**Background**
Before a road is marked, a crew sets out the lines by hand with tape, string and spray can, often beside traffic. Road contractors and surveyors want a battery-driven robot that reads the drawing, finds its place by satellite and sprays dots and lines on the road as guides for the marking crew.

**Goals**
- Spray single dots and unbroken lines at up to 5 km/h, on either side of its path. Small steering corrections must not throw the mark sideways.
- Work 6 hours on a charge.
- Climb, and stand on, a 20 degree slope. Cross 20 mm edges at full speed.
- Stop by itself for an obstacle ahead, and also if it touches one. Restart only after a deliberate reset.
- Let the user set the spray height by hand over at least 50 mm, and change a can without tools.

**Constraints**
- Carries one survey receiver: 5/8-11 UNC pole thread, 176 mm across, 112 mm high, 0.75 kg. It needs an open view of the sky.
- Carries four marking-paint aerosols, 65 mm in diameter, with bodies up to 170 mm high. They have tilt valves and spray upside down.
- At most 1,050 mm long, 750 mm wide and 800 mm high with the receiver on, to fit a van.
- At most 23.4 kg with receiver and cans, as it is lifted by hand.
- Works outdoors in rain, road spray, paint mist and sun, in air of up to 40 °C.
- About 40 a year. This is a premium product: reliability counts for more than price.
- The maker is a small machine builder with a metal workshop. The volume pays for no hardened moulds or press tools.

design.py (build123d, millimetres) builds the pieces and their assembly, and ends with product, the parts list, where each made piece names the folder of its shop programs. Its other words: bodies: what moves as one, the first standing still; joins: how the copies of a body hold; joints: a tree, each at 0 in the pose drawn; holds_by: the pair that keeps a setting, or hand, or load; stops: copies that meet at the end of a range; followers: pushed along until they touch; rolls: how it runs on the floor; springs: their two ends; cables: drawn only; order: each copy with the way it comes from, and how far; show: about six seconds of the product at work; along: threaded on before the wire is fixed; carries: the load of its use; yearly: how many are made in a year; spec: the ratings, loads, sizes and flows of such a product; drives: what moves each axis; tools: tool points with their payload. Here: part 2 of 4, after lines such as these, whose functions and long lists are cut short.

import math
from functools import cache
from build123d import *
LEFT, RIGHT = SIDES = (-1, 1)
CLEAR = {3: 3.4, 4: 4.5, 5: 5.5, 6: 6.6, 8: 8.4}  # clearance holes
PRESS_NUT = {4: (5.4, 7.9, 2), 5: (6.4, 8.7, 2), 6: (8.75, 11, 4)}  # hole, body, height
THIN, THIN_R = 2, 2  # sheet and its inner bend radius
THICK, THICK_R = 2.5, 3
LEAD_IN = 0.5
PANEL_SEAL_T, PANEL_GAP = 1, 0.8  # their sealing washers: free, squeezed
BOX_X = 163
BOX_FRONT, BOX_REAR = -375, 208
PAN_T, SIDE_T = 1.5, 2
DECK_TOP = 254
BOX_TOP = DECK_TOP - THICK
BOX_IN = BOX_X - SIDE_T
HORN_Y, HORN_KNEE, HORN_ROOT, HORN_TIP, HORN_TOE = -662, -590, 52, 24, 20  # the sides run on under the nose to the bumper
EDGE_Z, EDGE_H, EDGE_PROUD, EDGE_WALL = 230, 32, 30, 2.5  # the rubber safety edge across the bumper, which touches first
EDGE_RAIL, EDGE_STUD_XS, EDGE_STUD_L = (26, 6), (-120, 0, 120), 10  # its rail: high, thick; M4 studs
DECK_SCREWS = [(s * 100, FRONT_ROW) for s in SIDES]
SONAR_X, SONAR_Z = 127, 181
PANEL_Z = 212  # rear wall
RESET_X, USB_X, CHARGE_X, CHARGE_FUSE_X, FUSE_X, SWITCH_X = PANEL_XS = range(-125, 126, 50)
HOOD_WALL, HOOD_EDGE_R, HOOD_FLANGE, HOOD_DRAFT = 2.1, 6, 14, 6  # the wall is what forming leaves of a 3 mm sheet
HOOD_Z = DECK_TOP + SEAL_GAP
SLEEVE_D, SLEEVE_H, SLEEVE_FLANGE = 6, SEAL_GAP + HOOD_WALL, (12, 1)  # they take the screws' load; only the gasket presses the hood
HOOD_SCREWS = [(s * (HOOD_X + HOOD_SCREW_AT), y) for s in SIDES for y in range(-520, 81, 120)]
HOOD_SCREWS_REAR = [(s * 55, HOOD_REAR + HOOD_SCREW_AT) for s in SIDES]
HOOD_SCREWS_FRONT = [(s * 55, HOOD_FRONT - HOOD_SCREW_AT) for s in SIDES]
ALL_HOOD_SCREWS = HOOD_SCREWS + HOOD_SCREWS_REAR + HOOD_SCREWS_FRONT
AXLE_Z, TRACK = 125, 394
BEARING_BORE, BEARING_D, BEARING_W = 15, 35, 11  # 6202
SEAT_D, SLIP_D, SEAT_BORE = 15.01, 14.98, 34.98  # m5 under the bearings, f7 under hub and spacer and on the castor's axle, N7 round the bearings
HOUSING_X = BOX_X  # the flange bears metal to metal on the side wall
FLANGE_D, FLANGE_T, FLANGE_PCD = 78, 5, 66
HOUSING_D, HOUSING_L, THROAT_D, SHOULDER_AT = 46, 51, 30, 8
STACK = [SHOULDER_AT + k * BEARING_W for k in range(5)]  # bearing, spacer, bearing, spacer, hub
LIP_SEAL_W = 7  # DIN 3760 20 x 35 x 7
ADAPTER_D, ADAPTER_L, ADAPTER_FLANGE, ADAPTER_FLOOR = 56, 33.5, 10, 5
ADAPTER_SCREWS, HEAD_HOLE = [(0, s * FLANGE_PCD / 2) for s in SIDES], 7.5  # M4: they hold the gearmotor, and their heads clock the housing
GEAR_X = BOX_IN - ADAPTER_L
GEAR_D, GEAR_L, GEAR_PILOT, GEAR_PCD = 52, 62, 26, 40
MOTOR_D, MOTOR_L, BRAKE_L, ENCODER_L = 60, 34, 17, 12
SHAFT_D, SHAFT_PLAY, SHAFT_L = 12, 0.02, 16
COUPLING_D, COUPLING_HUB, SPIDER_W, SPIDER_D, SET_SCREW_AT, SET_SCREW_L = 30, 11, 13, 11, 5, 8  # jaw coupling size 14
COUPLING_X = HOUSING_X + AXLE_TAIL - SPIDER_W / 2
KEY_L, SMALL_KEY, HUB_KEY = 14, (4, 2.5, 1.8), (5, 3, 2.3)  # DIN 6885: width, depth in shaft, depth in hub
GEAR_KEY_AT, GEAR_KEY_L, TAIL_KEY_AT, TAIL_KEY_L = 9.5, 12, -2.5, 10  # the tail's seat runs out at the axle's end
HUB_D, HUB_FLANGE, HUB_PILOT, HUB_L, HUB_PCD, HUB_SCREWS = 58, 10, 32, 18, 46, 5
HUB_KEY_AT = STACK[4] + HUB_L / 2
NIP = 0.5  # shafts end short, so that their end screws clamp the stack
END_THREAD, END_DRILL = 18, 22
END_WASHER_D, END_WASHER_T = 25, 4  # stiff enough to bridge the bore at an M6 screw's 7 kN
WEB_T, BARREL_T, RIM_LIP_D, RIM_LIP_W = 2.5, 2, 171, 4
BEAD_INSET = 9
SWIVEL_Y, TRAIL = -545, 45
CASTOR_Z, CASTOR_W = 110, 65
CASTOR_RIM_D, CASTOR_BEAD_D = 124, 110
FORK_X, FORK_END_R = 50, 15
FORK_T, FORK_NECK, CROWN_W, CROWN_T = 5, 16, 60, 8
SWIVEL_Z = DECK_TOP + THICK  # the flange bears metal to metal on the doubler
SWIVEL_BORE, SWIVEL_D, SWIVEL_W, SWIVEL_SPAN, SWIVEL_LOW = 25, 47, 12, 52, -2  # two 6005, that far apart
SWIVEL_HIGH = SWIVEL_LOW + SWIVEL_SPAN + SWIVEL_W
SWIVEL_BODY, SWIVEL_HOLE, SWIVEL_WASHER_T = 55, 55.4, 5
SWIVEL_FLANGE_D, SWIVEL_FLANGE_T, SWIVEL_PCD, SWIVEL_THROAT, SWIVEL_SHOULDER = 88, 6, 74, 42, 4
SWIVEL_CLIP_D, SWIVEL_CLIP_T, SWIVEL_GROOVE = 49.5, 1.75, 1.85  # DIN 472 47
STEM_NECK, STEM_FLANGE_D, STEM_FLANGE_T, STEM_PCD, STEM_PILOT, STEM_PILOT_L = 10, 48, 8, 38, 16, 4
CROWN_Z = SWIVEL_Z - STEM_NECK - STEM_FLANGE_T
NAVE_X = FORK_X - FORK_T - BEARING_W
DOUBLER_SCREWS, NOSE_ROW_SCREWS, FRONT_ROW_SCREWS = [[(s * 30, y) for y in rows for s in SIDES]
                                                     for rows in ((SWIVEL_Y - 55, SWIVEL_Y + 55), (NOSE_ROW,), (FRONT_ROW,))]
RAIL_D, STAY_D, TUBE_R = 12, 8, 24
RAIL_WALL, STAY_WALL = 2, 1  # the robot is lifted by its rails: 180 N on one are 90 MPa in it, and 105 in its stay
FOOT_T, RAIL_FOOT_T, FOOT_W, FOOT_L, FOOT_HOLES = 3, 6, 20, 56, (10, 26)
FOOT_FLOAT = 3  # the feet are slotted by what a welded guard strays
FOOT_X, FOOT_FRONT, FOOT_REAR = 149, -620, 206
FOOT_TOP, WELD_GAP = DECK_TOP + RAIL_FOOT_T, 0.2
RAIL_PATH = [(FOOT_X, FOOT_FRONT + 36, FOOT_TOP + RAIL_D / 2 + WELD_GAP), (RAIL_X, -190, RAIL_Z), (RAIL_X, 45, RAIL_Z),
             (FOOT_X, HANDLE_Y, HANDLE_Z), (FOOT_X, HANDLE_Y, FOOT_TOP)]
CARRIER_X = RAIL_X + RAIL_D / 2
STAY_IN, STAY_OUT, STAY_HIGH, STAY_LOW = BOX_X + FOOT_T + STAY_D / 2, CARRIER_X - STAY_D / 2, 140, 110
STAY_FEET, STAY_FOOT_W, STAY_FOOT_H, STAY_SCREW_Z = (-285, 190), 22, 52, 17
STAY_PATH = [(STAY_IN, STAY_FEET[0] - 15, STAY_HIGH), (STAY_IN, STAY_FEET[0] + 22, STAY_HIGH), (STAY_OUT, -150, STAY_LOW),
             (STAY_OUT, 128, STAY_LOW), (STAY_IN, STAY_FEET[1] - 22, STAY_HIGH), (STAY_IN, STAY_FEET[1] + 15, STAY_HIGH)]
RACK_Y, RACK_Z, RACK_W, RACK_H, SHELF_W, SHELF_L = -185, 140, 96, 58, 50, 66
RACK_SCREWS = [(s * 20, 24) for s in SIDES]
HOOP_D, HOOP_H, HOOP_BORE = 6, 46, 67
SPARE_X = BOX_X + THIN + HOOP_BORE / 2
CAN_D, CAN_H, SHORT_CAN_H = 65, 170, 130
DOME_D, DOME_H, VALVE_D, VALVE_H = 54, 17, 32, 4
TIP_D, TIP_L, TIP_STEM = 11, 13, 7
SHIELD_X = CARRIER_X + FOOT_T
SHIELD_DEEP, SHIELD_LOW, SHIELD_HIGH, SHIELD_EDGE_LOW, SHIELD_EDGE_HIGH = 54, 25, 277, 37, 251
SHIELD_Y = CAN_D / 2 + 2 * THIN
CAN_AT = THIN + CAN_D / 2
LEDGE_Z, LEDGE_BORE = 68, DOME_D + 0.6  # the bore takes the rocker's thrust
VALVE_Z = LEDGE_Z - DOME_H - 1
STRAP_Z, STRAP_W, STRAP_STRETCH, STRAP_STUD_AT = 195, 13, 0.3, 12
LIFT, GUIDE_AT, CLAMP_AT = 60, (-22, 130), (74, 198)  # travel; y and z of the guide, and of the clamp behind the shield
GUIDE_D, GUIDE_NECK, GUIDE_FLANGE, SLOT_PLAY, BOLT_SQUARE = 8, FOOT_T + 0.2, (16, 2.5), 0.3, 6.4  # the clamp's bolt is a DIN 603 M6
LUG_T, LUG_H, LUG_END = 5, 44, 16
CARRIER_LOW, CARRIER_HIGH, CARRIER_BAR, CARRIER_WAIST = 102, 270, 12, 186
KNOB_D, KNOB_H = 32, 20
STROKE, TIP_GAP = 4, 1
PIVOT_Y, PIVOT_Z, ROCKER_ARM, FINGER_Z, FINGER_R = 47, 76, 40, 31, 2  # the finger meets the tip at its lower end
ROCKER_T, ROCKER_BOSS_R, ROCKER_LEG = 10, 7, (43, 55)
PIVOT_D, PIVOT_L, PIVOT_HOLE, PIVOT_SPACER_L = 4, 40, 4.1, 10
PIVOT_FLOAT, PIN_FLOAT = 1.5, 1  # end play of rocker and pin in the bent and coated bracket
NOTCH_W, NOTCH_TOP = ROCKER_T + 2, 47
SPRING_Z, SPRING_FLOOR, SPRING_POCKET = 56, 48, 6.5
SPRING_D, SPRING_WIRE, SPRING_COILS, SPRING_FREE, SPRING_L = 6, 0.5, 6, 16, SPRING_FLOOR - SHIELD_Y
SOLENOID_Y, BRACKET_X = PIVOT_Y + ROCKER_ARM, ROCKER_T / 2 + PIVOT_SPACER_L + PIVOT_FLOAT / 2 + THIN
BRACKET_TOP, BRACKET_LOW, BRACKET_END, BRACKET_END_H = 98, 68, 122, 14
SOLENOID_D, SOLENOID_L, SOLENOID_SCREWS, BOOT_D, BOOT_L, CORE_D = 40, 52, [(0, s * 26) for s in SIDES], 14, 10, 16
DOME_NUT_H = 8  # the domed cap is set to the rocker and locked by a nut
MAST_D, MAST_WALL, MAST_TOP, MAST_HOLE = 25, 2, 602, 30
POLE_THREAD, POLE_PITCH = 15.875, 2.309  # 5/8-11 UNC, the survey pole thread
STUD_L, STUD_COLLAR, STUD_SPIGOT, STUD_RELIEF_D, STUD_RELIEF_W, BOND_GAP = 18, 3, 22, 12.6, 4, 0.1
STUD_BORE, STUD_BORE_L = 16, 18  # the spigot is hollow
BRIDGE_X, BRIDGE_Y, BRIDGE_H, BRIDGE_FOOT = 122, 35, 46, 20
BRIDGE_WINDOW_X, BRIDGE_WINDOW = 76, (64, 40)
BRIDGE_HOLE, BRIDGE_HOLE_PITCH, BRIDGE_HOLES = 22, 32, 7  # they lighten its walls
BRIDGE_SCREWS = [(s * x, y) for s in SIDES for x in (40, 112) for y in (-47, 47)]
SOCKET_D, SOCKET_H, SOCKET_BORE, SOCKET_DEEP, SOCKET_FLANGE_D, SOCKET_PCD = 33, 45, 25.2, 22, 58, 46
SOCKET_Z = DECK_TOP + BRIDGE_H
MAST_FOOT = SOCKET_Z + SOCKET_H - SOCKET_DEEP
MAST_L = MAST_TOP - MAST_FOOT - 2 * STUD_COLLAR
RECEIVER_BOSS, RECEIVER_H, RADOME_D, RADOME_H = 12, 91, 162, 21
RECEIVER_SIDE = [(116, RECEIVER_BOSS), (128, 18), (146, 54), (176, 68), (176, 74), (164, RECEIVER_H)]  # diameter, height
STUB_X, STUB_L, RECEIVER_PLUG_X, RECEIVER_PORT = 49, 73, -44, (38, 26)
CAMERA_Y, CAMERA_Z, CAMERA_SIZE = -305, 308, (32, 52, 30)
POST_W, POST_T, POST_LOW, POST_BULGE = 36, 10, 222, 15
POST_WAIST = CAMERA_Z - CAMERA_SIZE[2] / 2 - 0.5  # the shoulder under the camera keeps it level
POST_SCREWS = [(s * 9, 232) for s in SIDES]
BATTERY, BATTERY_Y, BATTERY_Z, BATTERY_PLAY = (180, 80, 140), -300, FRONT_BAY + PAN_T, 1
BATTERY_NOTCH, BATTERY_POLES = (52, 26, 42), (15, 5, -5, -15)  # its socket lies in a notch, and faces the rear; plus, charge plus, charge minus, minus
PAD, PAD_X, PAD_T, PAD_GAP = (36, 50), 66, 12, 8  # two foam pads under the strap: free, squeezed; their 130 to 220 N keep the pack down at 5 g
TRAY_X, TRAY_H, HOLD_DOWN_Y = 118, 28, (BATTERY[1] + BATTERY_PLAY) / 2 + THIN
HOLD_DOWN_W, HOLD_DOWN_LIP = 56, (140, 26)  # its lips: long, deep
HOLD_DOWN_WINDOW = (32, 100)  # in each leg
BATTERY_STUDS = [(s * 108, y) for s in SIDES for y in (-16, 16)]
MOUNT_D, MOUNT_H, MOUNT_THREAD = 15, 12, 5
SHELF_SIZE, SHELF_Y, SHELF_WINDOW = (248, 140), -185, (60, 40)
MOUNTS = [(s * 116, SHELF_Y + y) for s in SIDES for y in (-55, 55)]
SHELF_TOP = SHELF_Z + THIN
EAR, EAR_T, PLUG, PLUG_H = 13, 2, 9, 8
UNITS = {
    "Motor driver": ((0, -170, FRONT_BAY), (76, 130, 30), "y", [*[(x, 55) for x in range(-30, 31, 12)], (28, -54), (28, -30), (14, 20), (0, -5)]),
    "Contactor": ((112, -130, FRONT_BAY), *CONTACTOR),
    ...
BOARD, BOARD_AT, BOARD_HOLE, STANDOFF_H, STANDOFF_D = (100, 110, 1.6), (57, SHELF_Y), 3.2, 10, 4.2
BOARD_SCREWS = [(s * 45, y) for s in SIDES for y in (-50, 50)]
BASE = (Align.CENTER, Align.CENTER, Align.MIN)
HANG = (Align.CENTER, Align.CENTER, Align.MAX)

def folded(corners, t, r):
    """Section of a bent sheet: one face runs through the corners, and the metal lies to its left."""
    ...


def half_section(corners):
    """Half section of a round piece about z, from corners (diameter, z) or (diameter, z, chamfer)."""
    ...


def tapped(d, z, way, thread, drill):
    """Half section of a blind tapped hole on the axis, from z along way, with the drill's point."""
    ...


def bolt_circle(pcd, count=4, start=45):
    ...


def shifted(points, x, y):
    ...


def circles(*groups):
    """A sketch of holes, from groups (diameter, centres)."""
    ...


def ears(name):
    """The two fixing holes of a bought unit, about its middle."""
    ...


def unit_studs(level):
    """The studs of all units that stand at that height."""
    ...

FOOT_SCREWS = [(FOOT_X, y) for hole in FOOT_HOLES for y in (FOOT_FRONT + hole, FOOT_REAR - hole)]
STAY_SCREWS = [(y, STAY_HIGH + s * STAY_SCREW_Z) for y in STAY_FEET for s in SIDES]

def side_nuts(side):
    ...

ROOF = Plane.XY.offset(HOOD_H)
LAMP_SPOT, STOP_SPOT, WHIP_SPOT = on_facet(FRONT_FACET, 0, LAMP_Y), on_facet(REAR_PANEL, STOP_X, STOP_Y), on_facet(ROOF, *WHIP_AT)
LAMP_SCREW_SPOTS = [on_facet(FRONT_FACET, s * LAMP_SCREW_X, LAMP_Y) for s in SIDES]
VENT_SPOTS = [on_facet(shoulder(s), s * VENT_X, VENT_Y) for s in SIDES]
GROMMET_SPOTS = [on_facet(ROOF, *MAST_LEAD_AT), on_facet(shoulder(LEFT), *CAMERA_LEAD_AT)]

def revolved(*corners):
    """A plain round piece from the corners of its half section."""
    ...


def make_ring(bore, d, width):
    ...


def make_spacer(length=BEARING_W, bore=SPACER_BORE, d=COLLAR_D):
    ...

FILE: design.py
def make_fork_leg():
    """x runs to the rear and y up, from the crown's top on the swivel's axis."""
    eye, roots = Vector(TRAIL, CASTOR_Z - CROWN_Z), [Vector(s * CROWN_W / 2, -FORK_NECK) for s in SIDES]
    touch = [eye + (p - eye).normalized().rotate(Axis.Z, -s * math.degrees(math.acos(FORK_END_R / (p - eye).length))) * FORK_END_R
             for s, p in zip(SIDES, roots)]
    with BuildPart() as leg:
        with BuildSketch():
            with BuildLine():
                Polyline(touch[1], roots[1], (CROWN_W / 2, 0), (-CROWN_W / 2, 0), roots[0], touch[0])
                ThreePointArc(touch[0], eye - (0, FORK_END_R), touch[1])
            make_face()
            with Locations(eye):
                Circle(CLEAR[8] / 2, mode=Mode.SUBTRACT)
        extrude(amount=FORK_T)
    return leg.part


def make_castor_axle():
    end = FORK_X - FORK_T - NIP / 2
    with BuildPart() as axle:
        revolve(half_section([(0, -end), (SLIP_D, -end, LEAD_IN), (SLIP_D, end, LEAD_IN), (0, end)]), Axis.Z)
        for s in SIDES:
            revolve(tapped(8, s * end, -s, END_THREAD, END_DRILL), Axis.Z, mode=Mode.SUBTRACT)
    return axle.part


def make_castor_tube():
    return make_spacer(2 * (NAVE_X - BEARING_W))


def make_castor_rim():
    bead, seat = CASTOR_W / 2 - BEAD_INSET, NAVE_X - BEARING_W
    side = [(THROAT_D, seat), (SEAT_BORE, seat), (SEAT_BORE, NAVE_X, LEAD_IN), (44, NAVE_X), (48, 3), (CASTOR_BEAD_D - 10, 3),
            (CASTOR_BEAD_D - 6, bead + 3), (CASTOR_RIM_D, bead + 3), (CASTOR_RIM_D, bead), (CASTOR_BEAD_D, bead)]
    return revolved(*[(d, -z, *edge) for d, z, *edge in side], *side[::-1])


# ---------------------------------------------------------------- Guards and racks

def tube_path(corners, side):
    """The corners of a bent tube on that side, from its first end."""
    x0, y0, z0 = corners[0]
    return [(side * (x - x0), y - y0, z - z0) for x, y, z in corners]


def make_tube(corners, d, wall):
    with BuildPart() as tube:
        with BuildLine() as path:
            FilletPolyline(*corners, radius=TUBE_R)
        with BuildSketch(Plane(corners[0], z_dir=Vector(*corners[1]) - Vector(*corners[0]))):
            Circle(d / 2)
            Circle(d / 2 - wall, mode=Mode.SUBTRACT)
        sweep(path=path.wire())
    return tube.part


def make_left_rail():
    return make_tube(tube_path(RAIL_PATH, LEFT), RAIL_D, RAIL_WALL)


def make_right_rail():
    return make_tube(tube_path(RAIL_PATH, RIGHT), RAIL_D, RAIL_WALL)


def make_left_stay():
    return make_tube(tube_path(STAY_PATH, LEFT), STAY_D, STAY_WALL)


def make_right_stay():
    return make_tube(tube_path(STAY_PATH, RIGHT), STAY_D, STAY_WALL)


def make_rail_foot():
    with BuildPart() as foot:
        with BuildSketch():
            RectangleRounded(FOOT_W, FOOT_L, 5, align=(Align.CENTER, Align.MIN))
            with Locations(*[(0, y) for y in FOOT_HOLES]):
                SlotCenterToCenter(FOOT_FLOAT, CLEAR[5], rotation=90, mode=Mode.SUBTRACT)
        extrude(amount=RAIL_FOOT_T)
    return foot.part


def make_stay_foot():
    with BuildPart() as foot:
        with BuildSketch():
            RectangleRounded(STAY_FOOT_H, STAY_FOOT_W, 5)
            with GridLocations(2 * STAY_SCREW_Z, 0, 2, 1):
                SlotCenterToCenter(FOOT_FLOAT, CLEAR[5], rotation=90, mode=Mode.SUBTRACT)
        extrude(amount=FOOT_T)
    return foot.part


def make_carrier():
    """x runs to the rear and y up from the road; the ends of the guide's slot stop the holder."""
    (guide, _), (clamp, _), bar = GUIDE_AT, CLAMP_AT, CARRIER_BAR
    with BuildPart() as carrier:
        with BuildSketch() as frame:
            Polygon((guide - bar, CARRIER_LOW), (bar - guide, CARRIER_LOW), (clamp + bar, CARRIER_WAIST), (clamp + bar, CARRIER_HIGH),
                    (guide - bar, CARRIER_HIGH), align=None)
            Polygon((guide + bar, CARRIER_LOW + bar), (-guide, CARRIER_LOW + bar), (clamp - bar, CARRIER_WAIST - 6), (clamp - bar, CARRIER_HIGH - bar - 2),
                    (guide + bar, CARRIER_HIGH - bar - 2), align=None, mode=Mode.SUBTRACT)
            fillet(frame.vertices(), 6)
            for (y, z), d, past in ((GUIDE_AT, GUIDE_D, 0), (CLAMP_AT, BOLT_SQUARE, BOLT_SQUARE + 1)):
                with Locations((y, z + LIFT / 2)):
                    SlotOverall(LIFT + d + past, d + SLOT_PLAY, rotation=90, mode=Mode.SUBTRACT)
        extrude(amount=FOOT_T)
    return carrier.part


def make_rack_plate():
    with BuildPart() as plate:
        extrude(Plane.XZ * folded([(0, RACK_H), (0, 0), (SHELF_L, 0)], THIN, THIN_R), SHELF_W / 2, both=True)
        fillet(plate.edges().filter_by(Axis.Z).group_by(Axis.X)[-1], 15)
        with BuildSketch(Plane.YZ):
            with Locations((0, RACK_H)):
                RectangleRounded(RACK_W, RACK_H - 14, 6, align=(Align.CENTER, Align.MAX))
        extrude(amount=THIN)
        extrude(Plane.YZ * circles((CLEAR[5], RACK_SCREWS)), THIN, mode=Mode.SUBTRACT)
        extrude(circles((24, [(SPARE_X - BOX_X, 0)])), THIN, mode=Mode.SUBTRACT)  # drain
    return plate.part


def make_rack_hoop():
    leg, r = HOOP_BORE / 2, (HOOP_BORE + HOOP_D) / 2
    with BuildPart() as hoop:
        with BuildLine() as path:
            Line((0, -r), (leg, -r))
            ThreePointArc((leg, -r), (leg + r, 0), (leg, r))
            Line((leg, r), (0, r))
        with BuildSketch(Plane((0, -r, 0), z_dir=(1, 0, 0))):
            Circle(HOOP_D / 2)
        sweep(path=path.wire())
    return hoop.part


# ---------------------------------------------------------------- Spray holders

def make_shield(side):
    """The channel that holds a working can and keeps the wind off its jet; x = 0 is its back, z = 0 the road."""
    land = THIN + THIN_R + 3
    with BuildPart() as shield:
        corners = [(SHIELD_DEEP, SHIELD_Y), (0, SHIELD_Y), (0, -SHIELD_Y), (SHIELD_DEEP, -SHIELD_Y)]
        extrude(folded(corners, THIN, THIN_R), SHIELD_HIGH)
        with BuildSketch(Plane.XZ) as outline:
            Polygon((0, SHIELD_LOW), (land, SHIELD_LOW), (SHIELD_DEEP, SHIELD_EDGE_LOW), (SHIELD_DEEP, SHIELD_EDGE_HIGH),
                    (land, SHIELD_HIGH), (0, SHIELD_HIGH), align=None)
            fillet(outline.vertices().group_by(Axis.X)[-1], 4)
        extrude(amount=2 * SHIELD_Y, both=True, mode=Mode.INTERSECT)
        with BuildSketch(Plane.XZ):  # the rocker's notch and the stud of its spring
            with Locations((CAN_AT, 0)):
                RectangleRounded(NOTCH_W, 2 * NOTCH_TOP, 2)
            with Locations((CAN_AT, SPRING_Z)):
                Circle(4 / 2)
        extrude(amount=-SHIELD_Y, mode=Mode.SUBTRACT)
        extrude(Plane.XZ * circles((3, [(STRAP_STUD_AT, STRAP_Z)])), SHIELD_Y, both=True, mode=Mode.SUBTRACT)
        extrude(Plane.YZ * circles((PRESS_NUT[5][0], [GUIDE_AT])), THIN, mode=Mode.SUBTRACT)
        if side == LEFT:
            mirror(about=Plane.YZ, mode=Mode.REPLACE)
    return shield.part


def make_left_shield():
    return make_shield(LEFT)


def make_right_shield():
    return make_shield(RIGHT)


def make_ledge():
    """The can's rim rests on it; the origin is on the can's axis."""
    with BuildPart() as ledge:
        with BuildSketch() as plan:
            with Locations((-CAN_D / 2, 0)):
                Rectangle(SHIELD_DEEP - THIN, 2 * (SHIELD_Y - THIN - WELD_GAP), align=(Align.MIN, Align.CENTER))
            Circle(LEDGE_BORE / 2, mode=Mode.SUBTRACT)
            fillet(plan.vertices(), THIN_R + 0.5)
        extrude(amount=THIN)
    return ledge.part


def make_can_strap():
    """A hook-and-loop strap, cinched round the can by hand; the origin is the middle of its bow."""
    leg = CAN_AT - STRAP_STRETCH - STRAP_STUD_AT  # its two plies are drawn as one band
    with BuildPart() as strap:
        with BuildSketch():
            Circle(CAN_D / 2 + THIN)
            Circle(CAN_D / 2, mode=Mode.SUBTRACT)
            split(bisect_by=Plane.YZ)
            with GridLocations(0, CAN_D + THIN, 1, 2):
                Rectangle(leg + 7, THIN, align=(Align.MAX, Align.CENTER))
        extrude(amount=STRAP_W / 2, both=True)
        extrude(Plane.XZ * circles((CLEAR[3], [(-leg, 0)])), SHIELD_Y, both=True, mode=Mode.SUBTRACT)
    return strap.part


def make_can(height):
    """An aerosol can, upright on z = 0, with the socket of its tilt valve."""
    r, top = CAN_D / 2, height + DOME_H + VALVE_H
    with BuildPart() as can:
        with BuildSketch(Plane.XZ):
            with BuildLine():
                Polyline((r - 4, 0), (r, 0), (r, height), (DOME_D / 2, height))
                RadiusArc((DOME_D / 2, height), (VALVE_D / 2 - 2, height + DOME_H), -24)
                Polyline((VALVE_D / 2 - 2, height + DOME_H), (VALVE_D / 2, height + DOME_H), (VALVE_D / 2, top), (3.05, top), (3.05, top - 6.05), (0, top - 6.05), (0, 8), (10, 8))
                RadiusArc((10, 8), (r - 4, 0), 30)
            make_face()
        revolve(axis=Axis.Z)
    return can.part


def make_can_cap(d, height):
    with BuildPart() as cap:
        revolve(half_section([(DOME_D, 0), (d, 0), (d - 1, height), (0, height), (0, height - 1), (DOME_D, height - 1)]), Axis.Z)
        fillet(cap.edges().filter_by(GeomType.CIRCLE).sort_by(Axis.Z)[-1], (d - DOME_D) / 2)
    return cap.part


def make_spray_tip():
    """The origin is the valve's pivot; the jet leaves along -z."""
    with BuildPart() as tip:
        revolve(half_section([(0, 0), (4, 0), (4, -TIP_STEM), (TIP_D, -TIP_STEM), (TIP_D, -TIP_STEM - TIP_L, 1), (1, -TIP_STEM - TIP_L),
                              (1, -TIP_STEM), (0, -TIP_STEM)]), Axis.Z)
        Sphere(3)
    return tip.part


def make_clamp_lug():
    """It stands out behind the shield, so that the knob faces outward; the origin is on the clamp's bolt, and x runs to the rear."""
    with BuildPart() as lug:
        with BuildSketch() as outline:
            with Locations((LUG_END, 0)):
                Rectangle(CLAMP_AT[0] + LUG_END - SHIELD_Y, LUG_H, align=(Align.MAX, Align.CENTER))
            fillet(outline.vertices().group_by(Axis.X)[-1], LUG_END)
            Rectangle(BOLT_SQUARE + SLOT_PLAY, BOLT_SQUARE + SLOT_PLAY, mode=Mode.SUBTRACT)
        extrude(amount=LUG_T)
    return lug.part


def make_clamp_bolt():
    """Its square neck runs in the carrier's slot and keeps it from turning."""
    with BuildPart() as bolt:
        revolve(half_section([(0, -20), (6, -20, LEAD_IN), (6, 0), (16, 0), (16, 0.6), (11, 2.6), (5, 3.5), (0, 3.5)]), Axis.Z)
        Box(BOLT_SQUARE, BOLT_SQUARE, 4, align=HANG)
    return bolt.part


def make_clamp_knob():
    with BuildPart() as knob:
        revolve(half_section([(6, 0), (14, 0), (14, 8), (KNOB_D, 10), (KNOB_D, KNOB_H, 2), (0, KNOB_H), (0, 14), (6, 14)]), Axis.Z)
        extrude(circles((8, bolt_circle(KNOB_D + 2, 6))), KNOB_H, mode=Mode.SUBTRACT)
    return knob.part


def make_guide_bush():
    """z = 0 is the face that is screwed to the shield's back; the flange keeps the holder on its carrier when the clamp is loose."""
    (flange, t), neck = GUIDE_FLANGE, GUIDE_NECK
    return revolved((CLEAR[5], 0), (GUIDE_D, 0, 0.3), (GUIDE_D, neck), (flange, neck), (flange, neck + t, LEAD_IN), (CLEAR[5], neck + t))


def make_solenoid_bracket():
    """It is welded to the shield's rear wall, and carries the solenoid and the rocker's pin; x = 0 is the can's axis."""
    corners = [(BRACKET_X, BRACKET_LOW), (BRACKET_X, BRACKET_TOP), (-BRACKET_X, BRACKET_TOP), (-BRACKET_X, BRACKET_LOW)]
    with BuildPart() as bracket:
        extrude(Plane.XZ.offset(-BRACKET_END) * folded(corners, THIN, THIN_R), BRACKET_END - SHIELD_Y, dir=(0, -1, 0))
        with BuildSketch(Plane.YZ):
            Polygon((2 * PIVOT_Y - SHIELD_Y, BRACKET_LOW), (BRACKET_END, BRACKET_LOW), (BRACKET_END, BRACKET_TOP - BRACKET_END_H), align=None)
            with Locations((PIVOT_Y, PIVOT_Z)):
                Circle(PIVOT_HOLE / 2)
        extrude(amount=BRACKET_X, both=True, mode=Mode.SUBTRACT)
        holes = circles((BOOT_D + 1, [(0, SOLENOID_Y)]), (PRESS_NUT[4][0], shifted(SOLENOID_SCREWS, 0, SOLENOID_Y)))
        extrude(Plane.XY.offset(BRACKET_TOP) * holes, -THIN, mode=Mode.SUBTRACT)
    return bracket.part


def make_rocker():
    """A bell crank: the plunger presses its arm down, and its finger tilts the spray tip. x runs to the rear and y up from the road."""
    (front, rear), nose, sole, end = ROCKER_LEG, TIP_D / 2 + TIP_GAP + FINGER_R, FINGER_Z - FINGER_R, SOLENOID_Y + 6
    with BuildPart() as rocker:
        with BuildSketch() as outline:
            Polygon((nose, sole), (rear, sole), (rear, PIVOT_Z - 14), (end, PIVOT_Z - 7), (end, PIVOT_Z), (front, PIVOT_Z), (front, sole + 10),
                    (nose, FINGER_Z + FINGER_R), align=None)
            fillet(outline.vertices().filter_by(lambda v: v.X > nose), 2.5)
            with Locations((nose, FINGER_Z)):
                Circle(FINGER_R)
            with Locations((PIVOT_Y, PIVOT_Z)):
                Circle(ROCKER_BOSS_R)
                Circle(PIVOT_HOLE / 2, mode=Mode.SUBTRACT)
        extrude(amount=ROCKER_T)
        extrude(Plane.YZ.offset(SPRING_FLOOR) * circles((SPRING_POCKET, [(SPRING_Z, ROCKER_T / 2)])), -ROCKER_T, mode=Mode.SUBTRACT)
    return rocker.part


def make_rocker_spring():
    return make_ring(SPRING_D - 2 * SPRING_WIRE, SPRING_D, SPRING_L)


def make_pivot_pin():
    """A clevis pin with the groove of an E-clip; z = 0 is under its head."""
    groove = -2 * BRACKET_X - PIN_FLOAT
    return revolved((0, -PIVOT_L), (PIVOT_D, -PIVOT_L, LEAD_IN), (PIVOT_D, groove - 0.65), (3.2, groove - 0.65), (3.2, groove), (PIVOT_D, groove),
                    (PIVOT_D, 0), (6, 0), (6, 1), (0, 1))


def make_e_clip():
    with BuildPart() as clip:
        with BuildSketch():
            Circle(7 / 2)
            Circle(3.2 / 2, mode=Mode.SUBTRACT)
            Rectangle(7, 2.7, align=(Align.MIN, Align.CENTER), mode=Mode.SUBTRACT)
        extrude(amount=0.6)
    return clip.part


def make_solenoid():
    """It pushes along +z from its flange's face, z = 0; its far end is closed, and its plug points along -y."""
    with BuildPart() as solenoid:
        Cylinder(SOLENOID_D / 2, SOLENOID_L, align=HANG)
        chamfer(solenoid.edges().sort_by(Axis.Z)[0], 1)
        with BuildSketch():
            SlotCenterToCenter(24, SOLENOID_D + 1, rotation=90)
            with Locations(*SOLENOID_SCREWS):
                Circle(CLEAR[4] / 2, mode=Mode.SUBTRACT)
        extrude(amount=-THIN)
        with Locations((0, 0, -SOLENOID_L)):
            Box(PLUG, SOLENOID_D / 2, PLUG, align=(Align.CENTER, Align.MAX, Align.MAX))
        revolve(half_section([(0, 0), (4.1, 0), (4.1, STROKE - 20), (CORE_D + 0.1, STROKE - 20), (CORE_D + 0.1, -48), (0, -48)]),
                Axis.Z, mode=Mode.SUBTRACT)
    return solenoid.part


def make_solenoid_boot():
    """The bellows that seal the rod; they are drawn at rest"""
    folds = [(BOOT_D - 4 * (k % 2), 2 * k) for k in range(5)]
    return revolved((BOOT_D - 2, 0), *folds, (6, BOOT_L), (4, BOOT_L), (4, BOOT_L - 2), *[(d - 2, z) for d, z in folds[3:0:-1]])


CAP_AT = BRACKET_TOP - PIVOT_Z - DOME_NUT_H


def make_plunger():
    return revolved((0, -48), (CORE_D, -48), (CORE_D, -20), (4, -20), (4, CAP_AT + 4, LEAD_IN), (0, CAP_AT + 4))


def make_plunger_cap():
    with BuildPart() as cap:
        Cylinder(6.6 / 2, DOME_NUT_H, align=BASE)
        fillet(cap.edges().sort_by(Axis.Z)[-1], 3.2)
        add(make_nut(4, 7, 3.2))
        Cylinder(4 / 2, 4.8, align=BASE, mode=Mode.SUBTRACT)
    return cap.part


# ---------------------------------------------------------------- Mast, receiver and camera

def hat(half, height, foot, t):
    """The underside of a hat section whose outside is 2 x half wide and height high."""
    return [(-half - foot, 0), (t - half, 0), (t - half, height - t), (half - t, height - t), (half - t, 0), (half + foot, 0)]


def make_bridge():
    """A hat section across the deck, which leads a push on the mast to the box's sides."""
    with BuildPart() as bridge:
        extrude(Plane.YZ * folded(hat(BRIDGE_Y, BRIDGE_H, BRIDGE_FOOT, THICK), THICK, THICK_R), BRIDGE_X, both=True)
        with BuildSketch():
            with GridLocations(2 * BRIDGE_WINDOW_X, 0, 2, 1):
                RectangleRounded(*BRIDGE_WINDOW, 8)
        extrude(amount=BRIDGE_H, mode=Mode.SUBTRACT)
        with BuildSketch(Plane.XZ):
            with Locations((0, BRIDGE_H / 2)), GridLocations(BRIDGE_HOLE_PITCH, 0, BRIDGE_HOLES, 1):
                Circle(BRIDGE_HOLE / 2)
        extrude(amount=BRIDGE_Y, both=True, mode=Mode.SUBTRACT)
        extrude(circles((CLEAR[5], BRIDGE_SCREWS), (PRESS_NUT[4][0], bolt_circle(SOCKET_PCD))), BRIDGE_H, mode=Mode.SUBTRACT)
    return bridge.part


def make_mast_socket():
    floor = SOCKET_H - SOCKET_DEEP
    with BuildPart() as socket:
        revolve(half_section([(POLE_THREAD, 0), (SOCKET_FLANGE_D, 0, LEAD_IN), (SOCKET_FLANGE_D, FLANGE_T, LEAD_IN), (SOCKET_D, FLANGE_T),
                              (SOCKET_D, SOCKET_H, LEAD_IN), (SOCKET_BORE, SOCKET_H, 2 * LEAD_IN), (SOCKET_BORE, floor), (POLE_THREAD, floor)]), Axis.Z)
        with Locations(*bolt_circle(SOCKET_PCD)):
            Hole(CLEAR[4] / 2)
    return socket.part


def make_mast():
    with BuildPart() as mast:
        with BuildSketch():
            Circle(MAST_D / 2)
            Circle(MAST_D / 2 - MAST_WALL, mode=Mode.SUBTRACT)
        extrude(amount=MAST_L)
    return mast.part


def make_mast_stud():
    """Bonded into each end of the mast; z = 0 is the face that it is screwed home on."""
    spigot, end = MAST_D - 2 * MAST_WALL - 2 * BOND_GAP, -STUD_COLLAR - STUD_SPIGOT
    floor, point = end + STUD_BORE_L, STUD_BORE / 2 / math.tan(math.radians(59))
    with BuildPart() as stud:
        revolve(half_section([(0, end), (spigot, end, 1), (spigot, -STUD_COLLAR), (MAST_D, -STUD_COLLAR), (MAST_D, 0, LEAD_IN), (STUD_RELIEF_D, 0),
                              (STUD_RELIEF_D, STUD_RELIEF_W), (POLE_THREAD, STUD_RELIEF_W), (POLE_THREAD, STUD_L, 1.5), (0, STUD_L)]), Axis.Z)
        revolve(half_section([(0, end), (STUD_BORE, end), (STUD_BORE, floor), (0, floor + point)]), Axis.Z, mode=Mode.SUBTRACT)
    return stud.part


def make_receiver():
    with BuildPart() as receiver:
        revolve(half_section([(0, STUD_L + 4), (POLE_THREAD, STUD_L + 4), (POLE_THREAD, 0), (MAST_D, 0), (MAST_D + 4, RECEIVER_BOSS),
                              *RECEIVER_SIDE, (0, RECEIVER_H)]), Axis.Z)
        fillet([e for e in receiver.edges().filter_by(GeomType.CIRCLE) if e.radius > MAST_D and e.center().Z < RECEIVER_H - 1], 5)
        with Locations((RECEIVER_PLUG_X, 0, RECEIVER_BOSS)):
            Cylinder(7, 14, align=HANG)
        with Locations((STUB_X, 0, RECEIVER_BOSS)):  # TNC socket
            Cylinder(11.1 / 2, 9, align=HANG)
        with Locations((*RECEIVER_PORT, RECEIVER_BOSS)):  # capped data port
            Cylinder(5, 14, align=HANG)
    return receiver.part


def make_radome():
    with BuildPart() as radome:
        with BuildSketch(Plane.XZ):
            with BuildLine():
                Polyline((0, RADOME_H), (0, 0), (RADOME_D / 2, 0), (RADOME_D / 2 - 2, 3))
                TangentArc((0, RADOME_H), (RADOME_D / 2 - 2, 3), tangent=(1, 0))
            make_face()
        revolve(axis=Axis.Z)
    return radome.part


def make_stub_antenna():
    return revolved((0, -10), (11.1, -10), (11.1, 0), (18, 0), (18, -14, 2), (12, -14), (10, -STUB_L, 2), (0, -STUB_L))


def make_camera_post():
    """x = 0 is the box's side and z = 0 the deck's top; the post bulges over the deck's edge and stands on it."""
    low, waist, top = POST_LOW - DECK_TOP, POST_WAIST - DECK_TOP, CAMERA_Z - DECK_TOP + 13
    with BuildPart() as post:
        with BuildSketch(Plane.XZ):
            RectangleRounded(2 * POST_BULGE, waist, 9, align=(Align.CENTER, Align.MIN))
            with Locations((0, low)):
                RectangleRounded(POST_T, top - low, 2, align=(Align.MAX, Align.MIN))
        extrude(amount=POST_W / 2, both=True)
        holes = circles((CLEAR[5], shifted(POST_SCREWS, 0, -DECK_TOP)), (CLEAR[6], [(0, CAMERA_Z - DECK_TOP)]))
        extrude(Plane.YZ * holes, -POST_T, mode=Mode.SUBTRACT)
    return post.part


def make_camera():
    """x = 0 is the face with its M6 socket; it looks along -y."""
    w, l, h = CAMERA_SIZE
    with BuildPart() as camera:
        Box(w, l, h, align=(Align.MIN, Align.CENTER, Align.CENTER))
        fillet(camera.edges().filter_by(Axis.Y), 7)
        extrude(Plane.XZ.offset(l / 2) * circles((24, [(w / 2, 0)])), 10)
        extrude(Plane.XZ.offset(l / 2 + 7) * circles((18, [(w / 2, 0)])), 3, mode=Mode.SUBTRACT)
        extrude(Plane.XZ.offset(-l / 2) * circles((PLUG, [(w / 2, 0)])), -PLUG_H)
        extrude(Plane.YZ * circles((6, [(0, 0)])), 12, mode=Mode.SUBTRACT)
    return camera.part


def make_camera_knob():
    with BuildPart() as knob:
        revolve(half_section([(0, -20), (6, -20, LEAD_IN), (6, 0), (15, 0), (15, 4), (25, 6), (25, 17, 4), (0, 17)]), Axis.Z)
        extrude(circles((6, bolt_circle(27, 6))), 20, mode=Mode.SUBTRACT)
    return knob.part

# ---------------------------------------------------------------- Battery and electronics

BATTERY_SOCKET_Y = BATTERY[1] / 2 - BATTERY_NOTCH[1] + PLUG_H


def make_battery():
    """Its handle and its socket lie sunk in its top; the plug hangs on the harness, and bears none of the pack's weight."""
    _, length, height = BATTERY
    with BuildPart() as battery:
        Box(*BATTERY, align=BASE)
        fillet(battery.edges(), 4)
        with Locations((0, length / 2, height)):
            Box(*BATTERY_NOTCH, align=(Align.CENTER, Align.MAX, Align.MAX), mode=Mode.SUBTRACT)
        with Locations((0, BATTERY_SOCKET_Y, PANEL_Z - BATTERY_Z)):
            Box(BATTERY_NOTCH[0] - 10, PLUG_H, 14, align=(Align.CENTER, Align.MAX, Align.CENTER))
        with Locations((0, -12, height)):
            Box(90, 40, 26, align=HANG, mode=Mode.SUBTRACT)
            Box(90, 8, 6, align=HANG)
    return battery.part


def make_battery_tray():
    """A channel across the floor: its walls stop the pack's foot fore and aft, and lead its weight out to the box's sides."""
    half = (BATTERY[1] + BATTERY_PLAY) / 2 + PAN_T
    corners = [(-half, TRAY_H), (-half, 0), (half, 0), (half, TRAY_H)]
    with BuildPart() as tray:
        extrude(Plane.YZ * folded(corners, PAN_T, THIN_R), TRAY_X, both=True)
        fillet(tray.edges().filter_by(Axis.Y).group_by(Axis.Z)[-1], 10)
        with BuildSketch():
            RectangleRounded(BATTERY[0] - 30, BATTERY[1] - 26, 10)
            with Locations(*BATTERY_STUDS):
                Circle(CLEAR[5] / 2)
        extrude(amount=THIN, mode=Mode.SUBTRACT)
    return tray.part


STRAP_H = BATTERY[2] + PAD_GAP + THIN


def make_battery_strap():
    """It presses the pack onto its tray through the pads; its legs stop the pack sideways, and its lips stop its top fore and aft."""
    half, (long, deep) = (BATTERY[0] + BATTERY_PLAY) / 2 + THIN, HOLD_DOWN_LIP
    lips = [(HOLD_DOWN_Y, STRAP_H - deep), (HOLD_DOWN_Y, STRAP_H), (-HOLD_DOWN_Y, STRAP_H), (-HOLD_DOWN_Y, STRAP_H - deep)]
    with BuildPart() as strap:
        extrude(Plane.YZ * folded(lips, THIN, THIN_R), long / 2, both=True)
        fillet(strap.edges().filter_by(Axis.Y).group_by(Axis.Z)[0], 5)
        extrude(Plane.XZ * folded(hat(half, STRAP_H, TRAY_X - half, THIN), THIN, THIN_R), HOLD_DOWN_W / 2, both=True)
        with BuildSketch():
            RectangleRounded(2 * PAD_X - PAD[0] - 6, PAD[1], 8)
            with Locations(*BATTERY_STUDS):
                Circle(CLEAR[5] / 2)
        extrude(amount=STRAP_H, mode=Mode.SUBTRACT)
        with BuildSketch(Plane.YZ):
            with Locations((0, STRAP_H / 2)):
                RectangleRounded(*HOLD_DOWN_WINDOW, 8)
        extrude(amount=half, both=True, mode=Mode.SUBTRACT)
    return strap.part


def make_battery_pad():
    with BuildPart() as pad:
        with BuildSketch():
            RectangleRounded(*PAD, 3)
        extrude(amount=PAD_T)
    return pad.part


def make_electronics_tray():
    with BuildPart() as tray:
        with BuildSketch():
            RectangleRounded(*SHELF_SIZE, 8)
            with Locations((BOARD_AT[0], 0)):  # air under the board
                RectangleRounded(72, 88, 8, mode=Mode.SUBTRACT)
            with Locations(*shifted([UNITS[name][0][:2] for name in ("Modem", "Radio")], 0, -SHELF_Y)):
                RectangleRounded(*SHELF_WINDOW, 8, mode=Mode.SUBTRACT)
        extrude(amount=THIN)
        holes = circles((CLEAR[4], MOUNTS), (4, unit_studs(SHELF_TOP)), (STANDOFF_D, shifted(BOARD_SCREWS, *BOARD_AT)))
        extrude(Pos(0, -SHELF_Y) * holes, THIN, mode=Mode.SUBTRACT)
    return tray.part


def make_board():
    with BuildPart() as board:
        with BuildSketch():
            Rectangle(*BOARD[:2])
            with Locations(*BOARD_SCREWS):
                Circle(BOARD_HOLE / 2, mode=Mode.SUBTRACT)
        extrude(amount=BOARD[2])
    return board.part


def make_unit(name):
    """A cased electrical unit with two fixing ears and keyed plugs on top."""
    _, (w, l, h), axis, plugs = UNITS[name]
    with BuildPart() as unit:
        with BuildSketch():
            RectangleRounded(w, l, 3)
        extrude(amount=h)
        chamfer(unit.edges().group_by(Axis.Z)[-1], 1)
        with BuildSketch():
            RectangleRounded(*((w + 2 * EAR, l - 8) if axis == "x" else (w - 8, l + 2 * EAR)), 3)
            with Locations(*ears(name)):
                Circle(CLEAR[4] / 2, mode=Mode.SUBTRACT)
        extrude(amount=EAR_T)
        with BuildSketch(Plane.XY.offset(h)):
            with Locations(*plugs):
                Polygon((0, 0), (PLUG, 0), (PLUG, PLUG - 2), (PLUG - 2, PLUG), (0, PLUG), align=Align.CENTER)
        extrude(amount=PLUG_H)
    return unit.part


def make_rubber_mount():
    return revolved((0, -8), (4, -8), (4, 0), (MOUNT_D, 0), (MOUNT_D, MOUNT_H), (4, MOUNT_H), (4, MOUNT_H - MOUNT_THREAD), (0, MOUNT_H - MOUNT_THREAD))


def make_main_switch():
    """A battery isolator, put through the wall from inside."""
    with BuildPart() as switch:
        revolve(half_section([(0, -34), (40, -34, 2), (40, 0, 1), (22, 0), (22, 9, LEAD_IN), (0, 9)]), Axis.Z)
        with BuildSketch(Plane.XY.offset(9)):
            SlotOverall(20, 6)
        extrude(amount=8)
    return switch.part


def make_panel_socket():
    """A sealed socket with its cap on."""
    return revolved((0, -26), (18, -26, 1), (18, -12), (22, -12), (22, 0), (28, 0), (28, 3, 1), (24, 3), (24, 10, 1), (0, 10))


def make_fuse_holder():
    """Its cap unscrews from outside, with the fuse in it."""
    return revolved((0, -40), (18, -40, 1), (18, -12), (22, -12), (22, 0), (28, 0), (28, 3, 1), (20, 3), (20, 13, 1), (0, 13))


def make_reset_button():
    return revolved((0, -26), (18, -26, 1), (18, -12), (22, -12), (22, 0), (28, 0), (28, 5, 1), (20, 5), (20, 3), (0, 3))


def make_sonar():
    return revolved((0, -40), (12, -40), (12, -28), (18, -28), (18, 0), (23, 0), (23, 4, 1), (14, 4), (14, 0), (0, 0))


def make_sonar_face():
    return revolved((0, 0), (14, 0), (14, 4), (0, 4))


def make_gland():
    """It is split, and is shut round a lead whose plug has passed the bare hole; the split is drawn shut"""
    with BuildPart() as gland:
        revolve(half_section([(4, -10), (16, -10), (16, 5.5), (20, 5.5), (20, 16), (14, 22), (4, 22)]), Axis.Z)
        add(make_nut(16, 20, 3.5))
    return gland.part


# ---------------------------------------------------------------- Standard fasteners

def make_nut(d, across, height, collar=0):
    with BuildPart() as nut:
        with BuildSketch():
            RegularPolygon(across / 2, 6, major_radius=False)
        extrude(amount=height)
        if collar:
            Cylinder(across / 2 - 0.3, collar, align=BASE)
        Hole(d / 2)
    return nut.part


def make_socket_screw(d, length, head, key):
    top = head[-1][1]
    with BuildPart() as screw:
        revolve(half_section([(0, -length), (d, -length, 0.1 * d), (d, 0), *head, (0, top)]), Axis.Z)
        with BuildSketch(Plane.XY.offset(top)):
            RegularPolygon(key / 2, 6, major_radius=False)
        extrude(amount=-0.55 * top, mode=Mode.SUBTRACT)
    return screw.part


@cache
def make_button_screw(d, length):
    across, high, key = {3: (5.7, 1.65, 2), 4: (7.6, 2.2, 2.5), 5: (9.5, 2.75, 3), 6: (10.5, 3.3, 4)}[d]
    return make_socket_screw(d, length, [(across, 0), (across, 0.15 * high), (0.88 * across, 0.45 * high), (1.2 * key, high)], key)


@cache
def make_cap_screw(d, length):
    across, key = {4: (7, 3), 5: (8.5, 4), 6: (10, 5)}[d]
    return make_socket_screw(d, length, [(across, 0), (across, d, 0.1 * d)], key)


def make_axle_bolt():
    with BuildPart() as bolt:
        with BuildSketch():
            RegularPolygon(13 / 2, 6, major_radius=False)
        extrude(amount=5.3)
        Cylinder(8 / 2, 20, align=HANG)
    return bolt.part


@cache
def make_press_nut(d):
    hole, body, high = PRESS_NUT[d]
    return revolved((d, -0.9), (hole, -0.9), (hole, 0), (body, 0), (body, high), (d, high))


@cache
def make_stud(d, length):
    return revolved((0, 0), (d, 0), (d, length, 0.1 * d), (0, length))


def make_set_screw():
    with BuildPart() as screw:
        revolve(half_section([(0, -SET_SCREW_L), (4, -SET_SCREW_L, LEAD_IN), (4, 0), (0, 0)]), Axis.Z)
        with BuildSketch():
            RegularPolygon(1, 6, major_radius=False)
        extrude(amount=-2, mode=Mode.SUBTRACT)
    return screw.part


# ---------------------------------------------------------------- Where each copy sits

def outward(side, x, y=0, z=AXLE_Z):
    """A place on that side of the robot whose z points outward and whose x points up."""
    return Plane((side * x, y, z), x_dir=(0, 0, 1), z_dir=(side, 0, 0)).location


def on_axle(x, points=((0, 0),)):
    return [outward(s, x) * Pos(*p) for s in SIDES for p in points]


def in_housings(*depths):
    """Left and right drive, at these depths from the housing's flange."""
    return [place * Pos(0, 0, depth) for place in on_axle(HOUSING_X) for depth in depths]


def in_swivel(*heights):
    return [Pos(0, SWIVEL_Y, SWIVEL_Z + height) for height in heights]


def edgewise(x, t, y=0, z=0):
    """Left and right, for a plate of thickness t whose inner face lies at x; its own x runs to the rear and its y up."""
    return [Pos(face, y, z) * Plane.YZ.location for face in (-x - t, x)]


def inward(x, y, z):
    return [outward(s, x, y, z) * Rot(180, 0, 0) for s in SIDES]


def beside(x, y, z):
    """Left and right, upright, with x pointing outward."""
    return [Pos(s * x, y, z) * Rot(0, 0, 90 - 90 * s) for s in SIDES]


def standing(points, z):
    return [Pos(x, y, z) for x, y in points]


def hanging(points, z):
    return [Pos(x, y, z) * Rot(180, 0, 0) for x, y in points]


def on_hood(spots, proud=0):
    return [Pos(0, 0, HOOD_Z) * spot.location * Pos(0, 0, proud) for spot in spots]


def under_hood(spots, deep=0):
    return [place * Rot(180, 0, 0) for place in on_hood(spots, -HOOD_WALL - deep)]


def facing(way, xs, y, z):
    """Places whose z points forward (-1) or to the rear (1)."""
    return [Pos(x, y, z) * Rot(-90 * way, 0, 0) for x in xs]


def on_castor(x):
    return [outward(s, x, SWIVEL_Y + TRAIL, CASTOR_Z) for s in SIDES]


CAN_X = SHIELD_X + CAN_AT
MOTOR_X = GEAR_X - GEAR_L - MOTOR_L / 2
BRAKE_X = MOTOR_X - (MOTOR_L + BRAKE_L) / 2
ENCODER_X = BRAKE_X - (BRAKE_L + ENCODER_L) / 2
WASHER_T, STRAP_WASHER_T, BONDED_SEAL_T = 1.6, 0.5, 1
PANEL_Y, SWITCH_Y, SONAR_Y = BOX_REAR + PANEL_GAP, BOX_REAR - PAN_T - PANEL_GAP, HORN_Y - PANEL_GAP
SONARS = facing(-1, (-SONAR_X, SONAR_X), SONAR_Y, SONAR_Z)
STRAP_STUDS = [p for s in SIDES for way in (-1, 1) for p in facing(-way, [s * (SHIELD_X + STRAP_STUD_AT)], way * SHIELD_Y, STRAP_Z)]
COUPLINGS = [place * Rot(turn, 0, 0) for place in on_axle(COUPLING_X) for turn in (180, 0)]  # on the gear shaft, on the axle
SOLENOIDS = hanging([(-CAN_X, SOLENOID_Y), (CAN_X, SOLENOID_Y)], BRACKET_TOP)
SOLENOID_NUTS = [p for s in SIDES for p in shifted(SOLENOID_SCREWS, s * CAN_X, SOLENOID_Y)]
GUARD_SCREWS = [(s * x, y) for s in SIDES for x, y in FOOT_SCREWS]
SWIVEL_SCREWS = shifted(bolt_circle(SWIVEL_PCD), 0, SWIVEL_Y)
FRAME_SCREWS = DOUBLER_SCREWS + BRIDGE_SCREWS
FROM_OUTSIDE = PANEL_XS[:-1]  # all on the rear wall but the main switch


PLACES = {
    "Pan": [Pos()], "Left side": [Pos()], "Right side": [Pos()], "Bumper": [Pos()], "Deck": [Pos(0, 0, BOX_TOP)],
    "Side press nut": [outward(s, BOX_IN, y, z) * Rot(180, 0, 0) for s in SIDES for y, z in side_nuts(s)],
    "Flange press nut M5": hanging(GUARD_SCREWS, BOX_TOP - SIDE_T) + hanging(DECK_SCREWS + FRONT_ROW_SCREWS, BOX_TOP - PAN_T),
    "Bumper press nut": hanging(NOSE_ROW_SCREWS, BOX_TOP - THIN), "Bumper press nut M4": hanging(HOOD_SCREWS_FRONT, BOX_TOP - THIN),
    "Safety edge": facing(-1, [0], HORN_Y, EDGE_Z), "Edge rail": facing(-1, [0], HORN_Y, EDGE_Z), "Edge nut": facing(1, EDGE_STUD_XS, HORN_Y + THIN, EDGE_Z),
    "Flange press nut M4": hanging(HOOD_SCREWS, BOX_TOP - SIDE_T) + hanging(HOOD_SCREWS_REAR, BOX_TOP - PAN_T),
    "Deck press nut M4": hanging(MOUNTS, BOX_TOP), "Deck press nut M5": hanging(FRAME_SCREWS, BOX_TOP),
    "Deck press nut M6": hanging(SWIVEL_SCREWS, BOX_TOP), "Deck screw": standing(DECK_SCREWS, DECK_TOP),
    "Castor doubler": [Pos(0, 0, DECK_TOP)], "Frame screw": standing(FRAME_SCREWS, DECK_TOP + THICK),
    "Doubler screw": standing(NOSE_ROW_SCREWS + FRONT_ROW_SCREWS, DECK_TOP + THICK),

    "Gearhead": on_axle(GEAR_X), "Gear shaft": on_axle(GEAR_X), "Motor": on_axle(MOTOR_X), "Brake": on_axle(BRAKE_X), "Encoder": on_axle(ENCODER_X),
    "Motor adapter": on_axle(BOX_IN), "Gear screw": on_axle(GEAR_X + ADAPTER_FLOOR, bolt_circle(GEAR_PCD)),
    "Adapter screw": on_axle(BOX_X, ADAPTER_SCREWS), "Gear key": on_axle(GEAR_X + GEAR_KEY_AT, [(SHAFT_D / 2 - SMALL_KEY[1], 0)]),
    "Axle key": on_axle(HOUSING_X + TAIL_KEY_AT, [(SHAFT_D / 2 - SMALL_KEY[1], 0)]),
    "Hub key": on_axle(HOUSING_X + HUB_KEY_AT, [(BEARING_BORE / 2 - HUB_KEY[1], 0)]),
    "Coupling": COUPLINGS, "Coupling spider": on_axle(COUPLING_X),
    "Set screw": [p * Pos((SHAFT_PLAY - SHAFT_D) / 2 - SET_SCREW_L, 0, SPIDER_W / 2 + COUPLING_HUB - SET_SCREW_AT) * Rot(0, -90, 0) for p in COUPLINGS],
    "Stub axle": on_axle(HOUSING_X), "Bearing housing": in_housings(0),
    "Bonded seal": on_axle(HOUSING_X + FLANGE_T, bolt_circle(FLANGE_PCD)),
    "Housing screw": on_axle(HOUSING_X + FLANGE_T + BONDED_SEAL_T, bolt_circle(FLANGE_PCD)),
    "Bearing outer ring": in_housings(STACK[0], STACK[2]) + on_castor(NAVE_X - BEARING_W),
    "Bearing inner ring": in_housings(STACK[0], STACK[2]) + on_castor(NAVE_X - BEARING_W),
    "Spacer": in_housings(STACK[1], STACK[3]) + on_castor(NAVE_X), "Circlip": in_housings(STACK[3]),
    "Lip seal": on_axle(HOUSING_X + HOUSING_L - LIP_SEAL_W), "Hub": on_axle(HOUSING_X + STACK[4]),
    "End washer": in_housings(STACK[4] + HUB_L), "Swivel washer": in_swivel(SWIVEL_HIGH),
    "End screw": in_housings(STACK[4] + HUB_L + END_WASHER_T) + in_swivel(SWIVEL_HIGH + SWIVEL_WASHER_T),
    "Rim": on_axle(TRACK / 2), "Tyre": on_axle(TRACK / 2),
    "Wheel screw": on_axle(HOUSING_X + STACK[4] + HUB_FLANGE + WEB_T, bolt_circle(HUB_PCD, HUB_SCREWS, 0)),

    "Swivel housing": in_swivel(0), "Swivel circlip": in_swivel(SWIVEL_LOW - SWIVEL_CLIP_T),
    "Swivel outer ring": in_swivel(SWIVEL_LOW, SWIVEL_LOW + SWIVEL_SPAN), "Swivel inner ring": in_swivel(SWIVEL_LOW, SWIVEL_LOW + SWIVEL_SPAN),
    "Swivel tube": in_swivel(SWIVEL_LOW + SWIVEL_W), "Castor stem": in_swivel(0), "Swivel screw": standing(SWIVEL_SCREWS, SWIVEL_Z + SWIVEL_FLANGE_T),
    "Fork crown": [Pos(0, SWIVEL_Y, CROWN_Z - CROWN_T)], "Fork leg": edgewise(FORK_X - FORK_T, FORK_T, SWIVEL_Y, CROWN_Z),
    "Fork screw": hanging(shifted(bolt_circle(STEM_PCD), 0, SWIVEL_Y), CROWN_Z - CROWN_T),
    "Castor axle": on_castor(0)[1:], "Castor tube": on_castor(BEARING_W - NAVE_X)[1:], "Castor rim": on_castor(0)[1:], "Castor tyre": on_castor(0)[1:],
    "Axle washer": on_castor(FORK_X), "Axle bolt": on_castor(FORK_X + WASHER_T),

    "Left rail": [Pos(-FOOT_X, *RAIL_PATH[0][1:])], "Right rail": [Pos(*RAIL_PATH[0])],
    "Left stay": [Pos(-STAY_IN, *STAY_PATH[0][1:])], "Right stay": [Pos(*STAY_PATH[0])],
    "Rail foot": [Pos(s * FOOT_X, y, DECK_TOP) * Rot(0, 0, turn) for s in SIDES for y, turn in ((FOOT_FRONT, 0), (FOOT_REAR, 180))],
    "Stay foot": [outward(s, BOX_X, y, STAY_HIGH) for s in SIDES for y in STAY_FEET], "Carrier": edgewise(CARRIER_X, FOOT_T),
    "Rail screw": standing(GUARD_SCREWS, FOOT_TOP), "Stay screw": [outward(s, BOX_X + FOOT_T, y, z) for s in SIDES for y, z in STAY_SCREWS],
    "Rack plate": beside(BOX_X, RACK_Y, RACK_Z), "Rack hoop": beside(BOX_X + THIN, RACK_Y, RACK_Z + HOOP_H),
    "Rack screw": [outward(s, BOX_X + THIN, y, z) for s in SIDES for y, z in shifted(RACK_SCREWS, RACK_Y, RACK_Z)],
    "Spare can": [Pos(-SPARE_X, RACK_Y, RACK_Z + THIN)], "Spare can cap": [Pos(-SPARE_X, RACK_Y, RACK_Z + THIN + CAN_H)],
    "Short can": [Pos(SPARE_X, RACK_Y, RACK_Z + THIN)], "Short can cap": [Pos(SPARE_X, RACK_Y, RACK_Z + THIN + SHORT_CAN_H)],

    "Left shield": [Pos(-SHIELD_X, 0, 0)], "Right shield": [Pos(SHIELD_X, 0, 0)], "Ledge": beside(CAN_X, 0, LEDGE_Z - THIN),
    "Holder press nut": [outward(s, SHIELD_X + THIN, *GUIDE_AT) for s in SIDES], "Guide bush": inward(SHIELD_X, *GUIDE_AT),
    "Guide screw": inward(SHIELD_X - GUIDE_NECK - GUIDE_FLANGE[1], *GUIDE_AT),
    "Clamp lug": edgewise(SHIELD_X, LUG_T, *CLAMP_AT), "Clamp bolt": inward(CARRIER_X, *CLAMP_AT),
    "Clamp washer": [outward(s, SHIELD_X + LUG_T, *CLAMP_AT) for s in SIDES], "Clamp knob": [outward(s, SHIELD_X + LUG_T + WASHER_T, *CLAMP_AT) for s in SIDES],
    "Can strap": beside(CAN_X - STRAP_STRETCH, 0, STRAP_Z),
    "Strap stud": STRAP_STUDS, "Strap washer": [p * Pos(0, 0, 2 * THIN) for p in STRAP_STUDS],
    "Strap nut": [p * Pos(0, 0, 2 * THIN + STRAP_WASHER_T) for p in STRAP_STUDS],
    "Solenoid bracket": standing([(-CAN_X, 0), (CAN_X, 0)], 0), "Solenoid": SOLENOIDS, "Solenoid boot": SOLENOIDS, "Plunger": SOLENOIDS,
    "Plunger cap": [p * Pos(0, 0, CAP_AT) for p in SOLENOIDS], "Plunger nut": [p * Pos(0, 0, CAP_AT) * Rot(180, 0, 0) for p in SOLENOIDS],
    "Solenoid press nut": hanging(SOLENOID_NUTS, BRACKET_TOP - THIN), "Solenoid screw": standing(SOLENOID_NUTS, BRACKET_TOP + THIN),
    "Rocker": edgewise(CAN_X - ROCKER_T / 2, ROCKER_T), "Pivot pin": [outward(s, CAN_X + BRACKET_X, PIVOT_Y, PIVOT_Z) for s in SIDES],
    "Pivot clip": inward(CAN_X - BRACKET_X - PIN_FLOAT, PIVOT_Y, PIVOT_Z),
    "Pivot spacer": [outward(s, CAN_X + x, PIVOT_Y, PIVOT_Z) for s in SIDES for x in (THIN - BRACKET_X, BRACKET_X - THIN - PIVOT_SPACER_L)],
    "Spring stud": facing(1, (-CAN_X, CAN_X), SHIELD_Y - THIN, SPRING_Z), "Rocker spring": facing(1, (-CAN_X, CAN_X), SHIELD_Y, SPRING_Z),
    "Spray can": hanging([(-CAN_X, 0), (CAN_X, 0)], LEDGE_Z + CAN_H), "Spray tip": beside(CAN_X, 0, VALVE_Z),

    "Hood": [Pos(0, 0, HOOD_Z)], "Hood gasket": [Pos(0, 0, DECK_TOP)],
    "Hood spacer": standing(ALL_HOOD_SCREWS, DECK_TOP),
    "Hood screw": standing(ALL_HOOD_SCREWS, DECK_TOP + SLEEVE_H + SLEEVE_FLANGE[1]),
    "Lamp": on_hood([LAMP_SPOT], PANEL_GAP), "Lamp lens": on_hood([LAMP_SPOT], PANEL_GAP + 6), "Lamp seal": on_hood(LAMP_SCREW_SPOTS),
    "Lamp screw": on_hood(LAMP_SCREW_SPOTS, PANEL_GAP + 6), "Lamp nut": under_hood(LAMP_SCREW_SPOTS), "Stop doubler": under_hood([STOP_SPOT]),
    "Stop switch": on_hood([STOP_SPOT], PANEL_GAP), "Stop button": on_hood([STOP_SPOT], PANEL_GAP + 16), "Vent": on_hood(VENT_SPOTS, PANEL_GAP),
    "Whip antenna": on_hood([WHIP_SPOT], PANEL_GAP), "Antenna seal": on_hood([WHIP_SPOT]), "Antenna nut": under_hood([WHIP_SPOT]),
    "Mast grommet": on_hood([ROOF]), "Lead grommet": on_hood(GROMMET_SPOTS[:1]), "Camera grommet": on_hood(GROMMET_SPOTS[1:]),
    "Receiver cable tie": under_hood(GROMMET_SPOTS[:1], 2), "Camera cable tie": under_hood(GROMMET_SPOTS[1:], 2),

    "Mast bridge": [Pos(0, 0, DECK_TOP)], "Bridge press nut": hanging(bolt_circle(SOCKET_PCD), SOCKET_Z - THICK), "Mast socket": [Pos(0, 0, SOCKET_Z)],
    "Socket screw": standing(bolt_circle(SOCKET_PCD), SOCKET_Z + FLANGE_T), "Mast": [Pos(0, 0, MAST_FOOT + STUD_COLLAR)],
    "Mast stud": hanging([(0, 0)], MAST_FOOT) + standing([(0, 0)], MAST_TOP), "Receiver": [Pos(0, 0, MAST_TOP)],
    "Radome": [Pos(0, 0, MAST_TOP + RECEIVER_H)], "Stub antenna": [Pos(STUB_X, 0, MAST_TOP + RECEIVER_BOSS)],
    "Camera post": [Pos(-BOX_X, CAMERA_Y, DECK_TOP)], "Post screw": [outward(LEFT, BOX_X + POST_T, CAMERA_Y + y, z) for y, z in POST_SCREWS],
    "Camera": [Pos(-BOX_X, CAMERA_Y, CAMERA_Z)], "Camera knob": [outward(LEFT, BOX_X + POST_T, CAMERA_Y, CAMERA_Z)],
